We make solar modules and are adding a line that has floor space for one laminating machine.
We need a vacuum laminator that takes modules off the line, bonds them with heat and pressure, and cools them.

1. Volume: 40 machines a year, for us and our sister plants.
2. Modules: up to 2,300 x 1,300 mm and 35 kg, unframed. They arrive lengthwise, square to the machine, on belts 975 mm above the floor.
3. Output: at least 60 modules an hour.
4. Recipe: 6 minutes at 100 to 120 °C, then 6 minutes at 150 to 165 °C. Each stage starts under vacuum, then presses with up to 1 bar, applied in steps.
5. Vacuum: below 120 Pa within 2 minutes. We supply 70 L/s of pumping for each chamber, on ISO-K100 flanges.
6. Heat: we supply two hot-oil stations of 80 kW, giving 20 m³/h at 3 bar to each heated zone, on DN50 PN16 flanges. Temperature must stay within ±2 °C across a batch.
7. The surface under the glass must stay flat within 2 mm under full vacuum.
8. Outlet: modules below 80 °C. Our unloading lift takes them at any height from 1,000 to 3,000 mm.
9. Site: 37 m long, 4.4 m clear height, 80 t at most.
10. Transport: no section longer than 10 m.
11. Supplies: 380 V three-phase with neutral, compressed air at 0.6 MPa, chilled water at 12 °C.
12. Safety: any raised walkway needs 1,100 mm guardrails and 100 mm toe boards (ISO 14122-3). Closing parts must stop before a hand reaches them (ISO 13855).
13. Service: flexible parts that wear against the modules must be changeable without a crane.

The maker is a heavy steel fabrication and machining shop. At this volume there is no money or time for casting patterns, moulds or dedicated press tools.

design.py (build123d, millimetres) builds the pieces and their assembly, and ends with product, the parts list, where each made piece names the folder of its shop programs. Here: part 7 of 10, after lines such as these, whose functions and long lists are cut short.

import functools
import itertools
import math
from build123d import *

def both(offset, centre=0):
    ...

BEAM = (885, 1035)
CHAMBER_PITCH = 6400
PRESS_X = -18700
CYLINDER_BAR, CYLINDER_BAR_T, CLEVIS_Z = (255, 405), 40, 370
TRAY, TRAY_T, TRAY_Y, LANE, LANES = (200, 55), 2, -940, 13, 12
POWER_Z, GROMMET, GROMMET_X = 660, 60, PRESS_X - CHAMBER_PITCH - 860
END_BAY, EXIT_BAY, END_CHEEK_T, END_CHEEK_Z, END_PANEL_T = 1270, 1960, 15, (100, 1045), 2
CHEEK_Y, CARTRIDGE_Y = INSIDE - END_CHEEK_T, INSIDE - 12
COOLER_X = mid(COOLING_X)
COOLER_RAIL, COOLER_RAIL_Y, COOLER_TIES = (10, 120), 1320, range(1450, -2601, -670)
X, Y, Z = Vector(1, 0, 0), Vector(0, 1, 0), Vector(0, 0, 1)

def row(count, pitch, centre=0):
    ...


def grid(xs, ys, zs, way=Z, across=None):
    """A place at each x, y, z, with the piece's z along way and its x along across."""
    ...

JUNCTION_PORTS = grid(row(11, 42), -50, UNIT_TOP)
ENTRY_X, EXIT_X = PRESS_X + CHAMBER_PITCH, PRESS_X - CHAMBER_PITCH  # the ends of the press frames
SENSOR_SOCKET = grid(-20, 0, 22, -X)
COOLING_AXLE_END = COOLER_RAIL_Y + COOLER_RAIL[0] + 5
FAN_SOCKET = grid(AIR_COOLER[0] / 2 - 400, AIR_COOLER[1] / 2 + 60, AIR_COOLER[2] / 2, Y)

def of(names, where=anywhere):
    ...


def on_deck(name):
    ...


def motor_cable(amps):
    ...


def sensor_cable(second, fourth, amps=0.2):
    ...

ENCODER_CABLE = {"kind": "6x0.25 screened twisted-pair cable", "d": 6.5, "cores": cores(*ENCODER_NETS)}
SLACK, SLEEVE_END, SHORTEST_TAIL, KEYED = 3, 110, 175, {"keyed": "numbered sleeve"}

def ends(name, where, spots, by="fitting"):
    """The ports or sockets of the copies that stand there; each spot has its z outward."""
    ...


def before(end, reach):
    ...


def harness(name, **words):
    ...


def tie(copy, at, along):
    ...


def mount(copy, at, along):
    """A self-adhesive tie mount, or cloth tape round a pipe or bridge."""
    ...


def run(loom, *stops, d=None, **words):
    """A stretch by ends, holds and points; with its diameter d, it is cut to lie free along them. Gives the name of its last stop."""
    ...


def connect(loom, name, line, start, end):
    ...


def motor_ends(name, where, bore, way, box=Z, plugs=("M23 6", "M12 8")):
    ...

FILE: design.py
def power_tray(name, port, to_x):
    """A socket of the deck's junction box, the way from it along the far tray, and that tray."""
    (source,) = ends("Junction box", on_deck(name), [JUNCTION_PORTS[port]], "M23 6")
    (x, y, top), lane = source["at"], row(len(JUNCTION_PORTS), 16, -TRAY_Y)[port]
    z = top - CYLINDER_BAR[1] + POWER_Z
    return {**source, **KEYED}, [(x, y, z + 120), (x, lane, z + 120), (x, lane, z), (to_x, lane, z)], of("Cable tray", on_deck(name))[1]


def power_lines(name, level):
    """A deck's motor cables lie in the far tray, away from the signals."""
    here, loom, z, ports = on_deck(name), harness(f"Power {name}", after="Exit cheek-2"), level + POWER_Z, itertools.count(3)
    exit_x, entry_x = both(CHAMBER_PITCH + 100, PRESS_X)

    def serve(title, line, end, bay_x, way, beyond=()):
        source, lane, tray = power_tray(name, next(ports), bay_x)
        first, last = connect(loom, title, line, {**source, "by": end["by"]} if end["by"].startswith("M12") else source, end)
        reached = run(loom, first, *lane, *way, beyond[0] if beyond else last, **{"in": tray})
        if beyond:
            run(loom, reached, *beyond[1:], last, d=line["d"])

    def to_motor(end, x):
        near = before(end, 140)
        return [(x, near.Y, z), near]

    def along_cooler(end_x, k):
        """Taped along the exit cheek above its window, over the sloping chain, and tied under the cooler's rail."""
        y, beside, under, rail = COOLER_RAIL_Y - 5 + 10 * k, CHEEK_Y - 5, level + BEAM[1] - COOLER_RAIL[1] - 5, of("Cooler rail", here)[1]
        if k < 0:  # the sensor's thin cable lies against the rail's inner face
            y, under = COOLER_RAIL_Y - 3, under + 12
        cheek, high = of("Exit cheek", here)[1], level + BEAM[0] - 20 + 10 * k
        way = [mount(cheek, (exit_x + 30 + 10 * k, beside, z + 90), Z), (exit_x + 30 + 10 * k, beside, high), *(mount(cheek, (EXIT_X - x, beside, high), -X) for x in row(3, 550, 950))]
        way += [(EXIT_X - 1600, beside, high), (EXIT_X - 1850, y, under)]
        return way + [tie(rail, (COOLER_X + x + 12 * k, y, under), -X) for x in COOLER_TIES if COOLER_X + x > end_x + 60] + [(end_x, y, under)]

    feed, gap = motor_ends("Feed motor", here, 30, -Y)[0], entry_x + END_BAY - 30
    serve("feed motor", motor_cable(2), feed, entry_x, [(entry_x, CHEEK_Y - 6, z), (gap, CHEEK_Y - 6, z), *to_motor(feed, gap)])
    (drum,), (fans,) = ends("Drum motor axle", here, grid(0, 0, COOLING_AXLE_END), "lead"), ends("Air cooler", here, FAN_SOCKET, "M23 6")
    serve("drum motor", motor_cable(1.2), drum, exit_x + 40, [(exit_x + 40, CHEEK_Y - 5, z + 12)],
          [*along_cooler(drum["at"].X + 400, 1), before(drum, 110) + (250, 0, -70), before(drum, 110)])
    serve("cooler fans", motor_cable(2.8), fans, exit_x + 30, [(exit_x + 30, CHEEK_Y - 5, z)], [*along_cooler(fans["at"].X, 0), before(fans, COOLER_RAIL_Y - 5 - fans["at"].Y)])
    through_panel = zip(("sheet motor", "sheet encoder", "brush motor"), (motor_cable(5), ENCODER_CABLE, motor_cable(1.2)),
                        motor_ends("Sheet motor", here, 40, Y) + motor_ends("Brush motor", here, 30, Y), row(3, 12, GROMMET_X))
    for title, line, end, x in through_panel:
        serve(title, line, end, x, to_motor(end, x))
    eye = ends("Batch sensor", here, SENSOR_SOCKET, "M12 4")[1]
    serve("cooler sensor", sensor_cable("TEACH", "BATCH"), eye, exit_x + 20, [(exit_x + 20, CHEEK_Y - 5, z)], along_cooler(eye["at"].X, -1))
    return loom


def out_of(gland, inside=40, outside=60):
    return [(gland * Pos(Z=z)).position for z in (inside, -outside)]
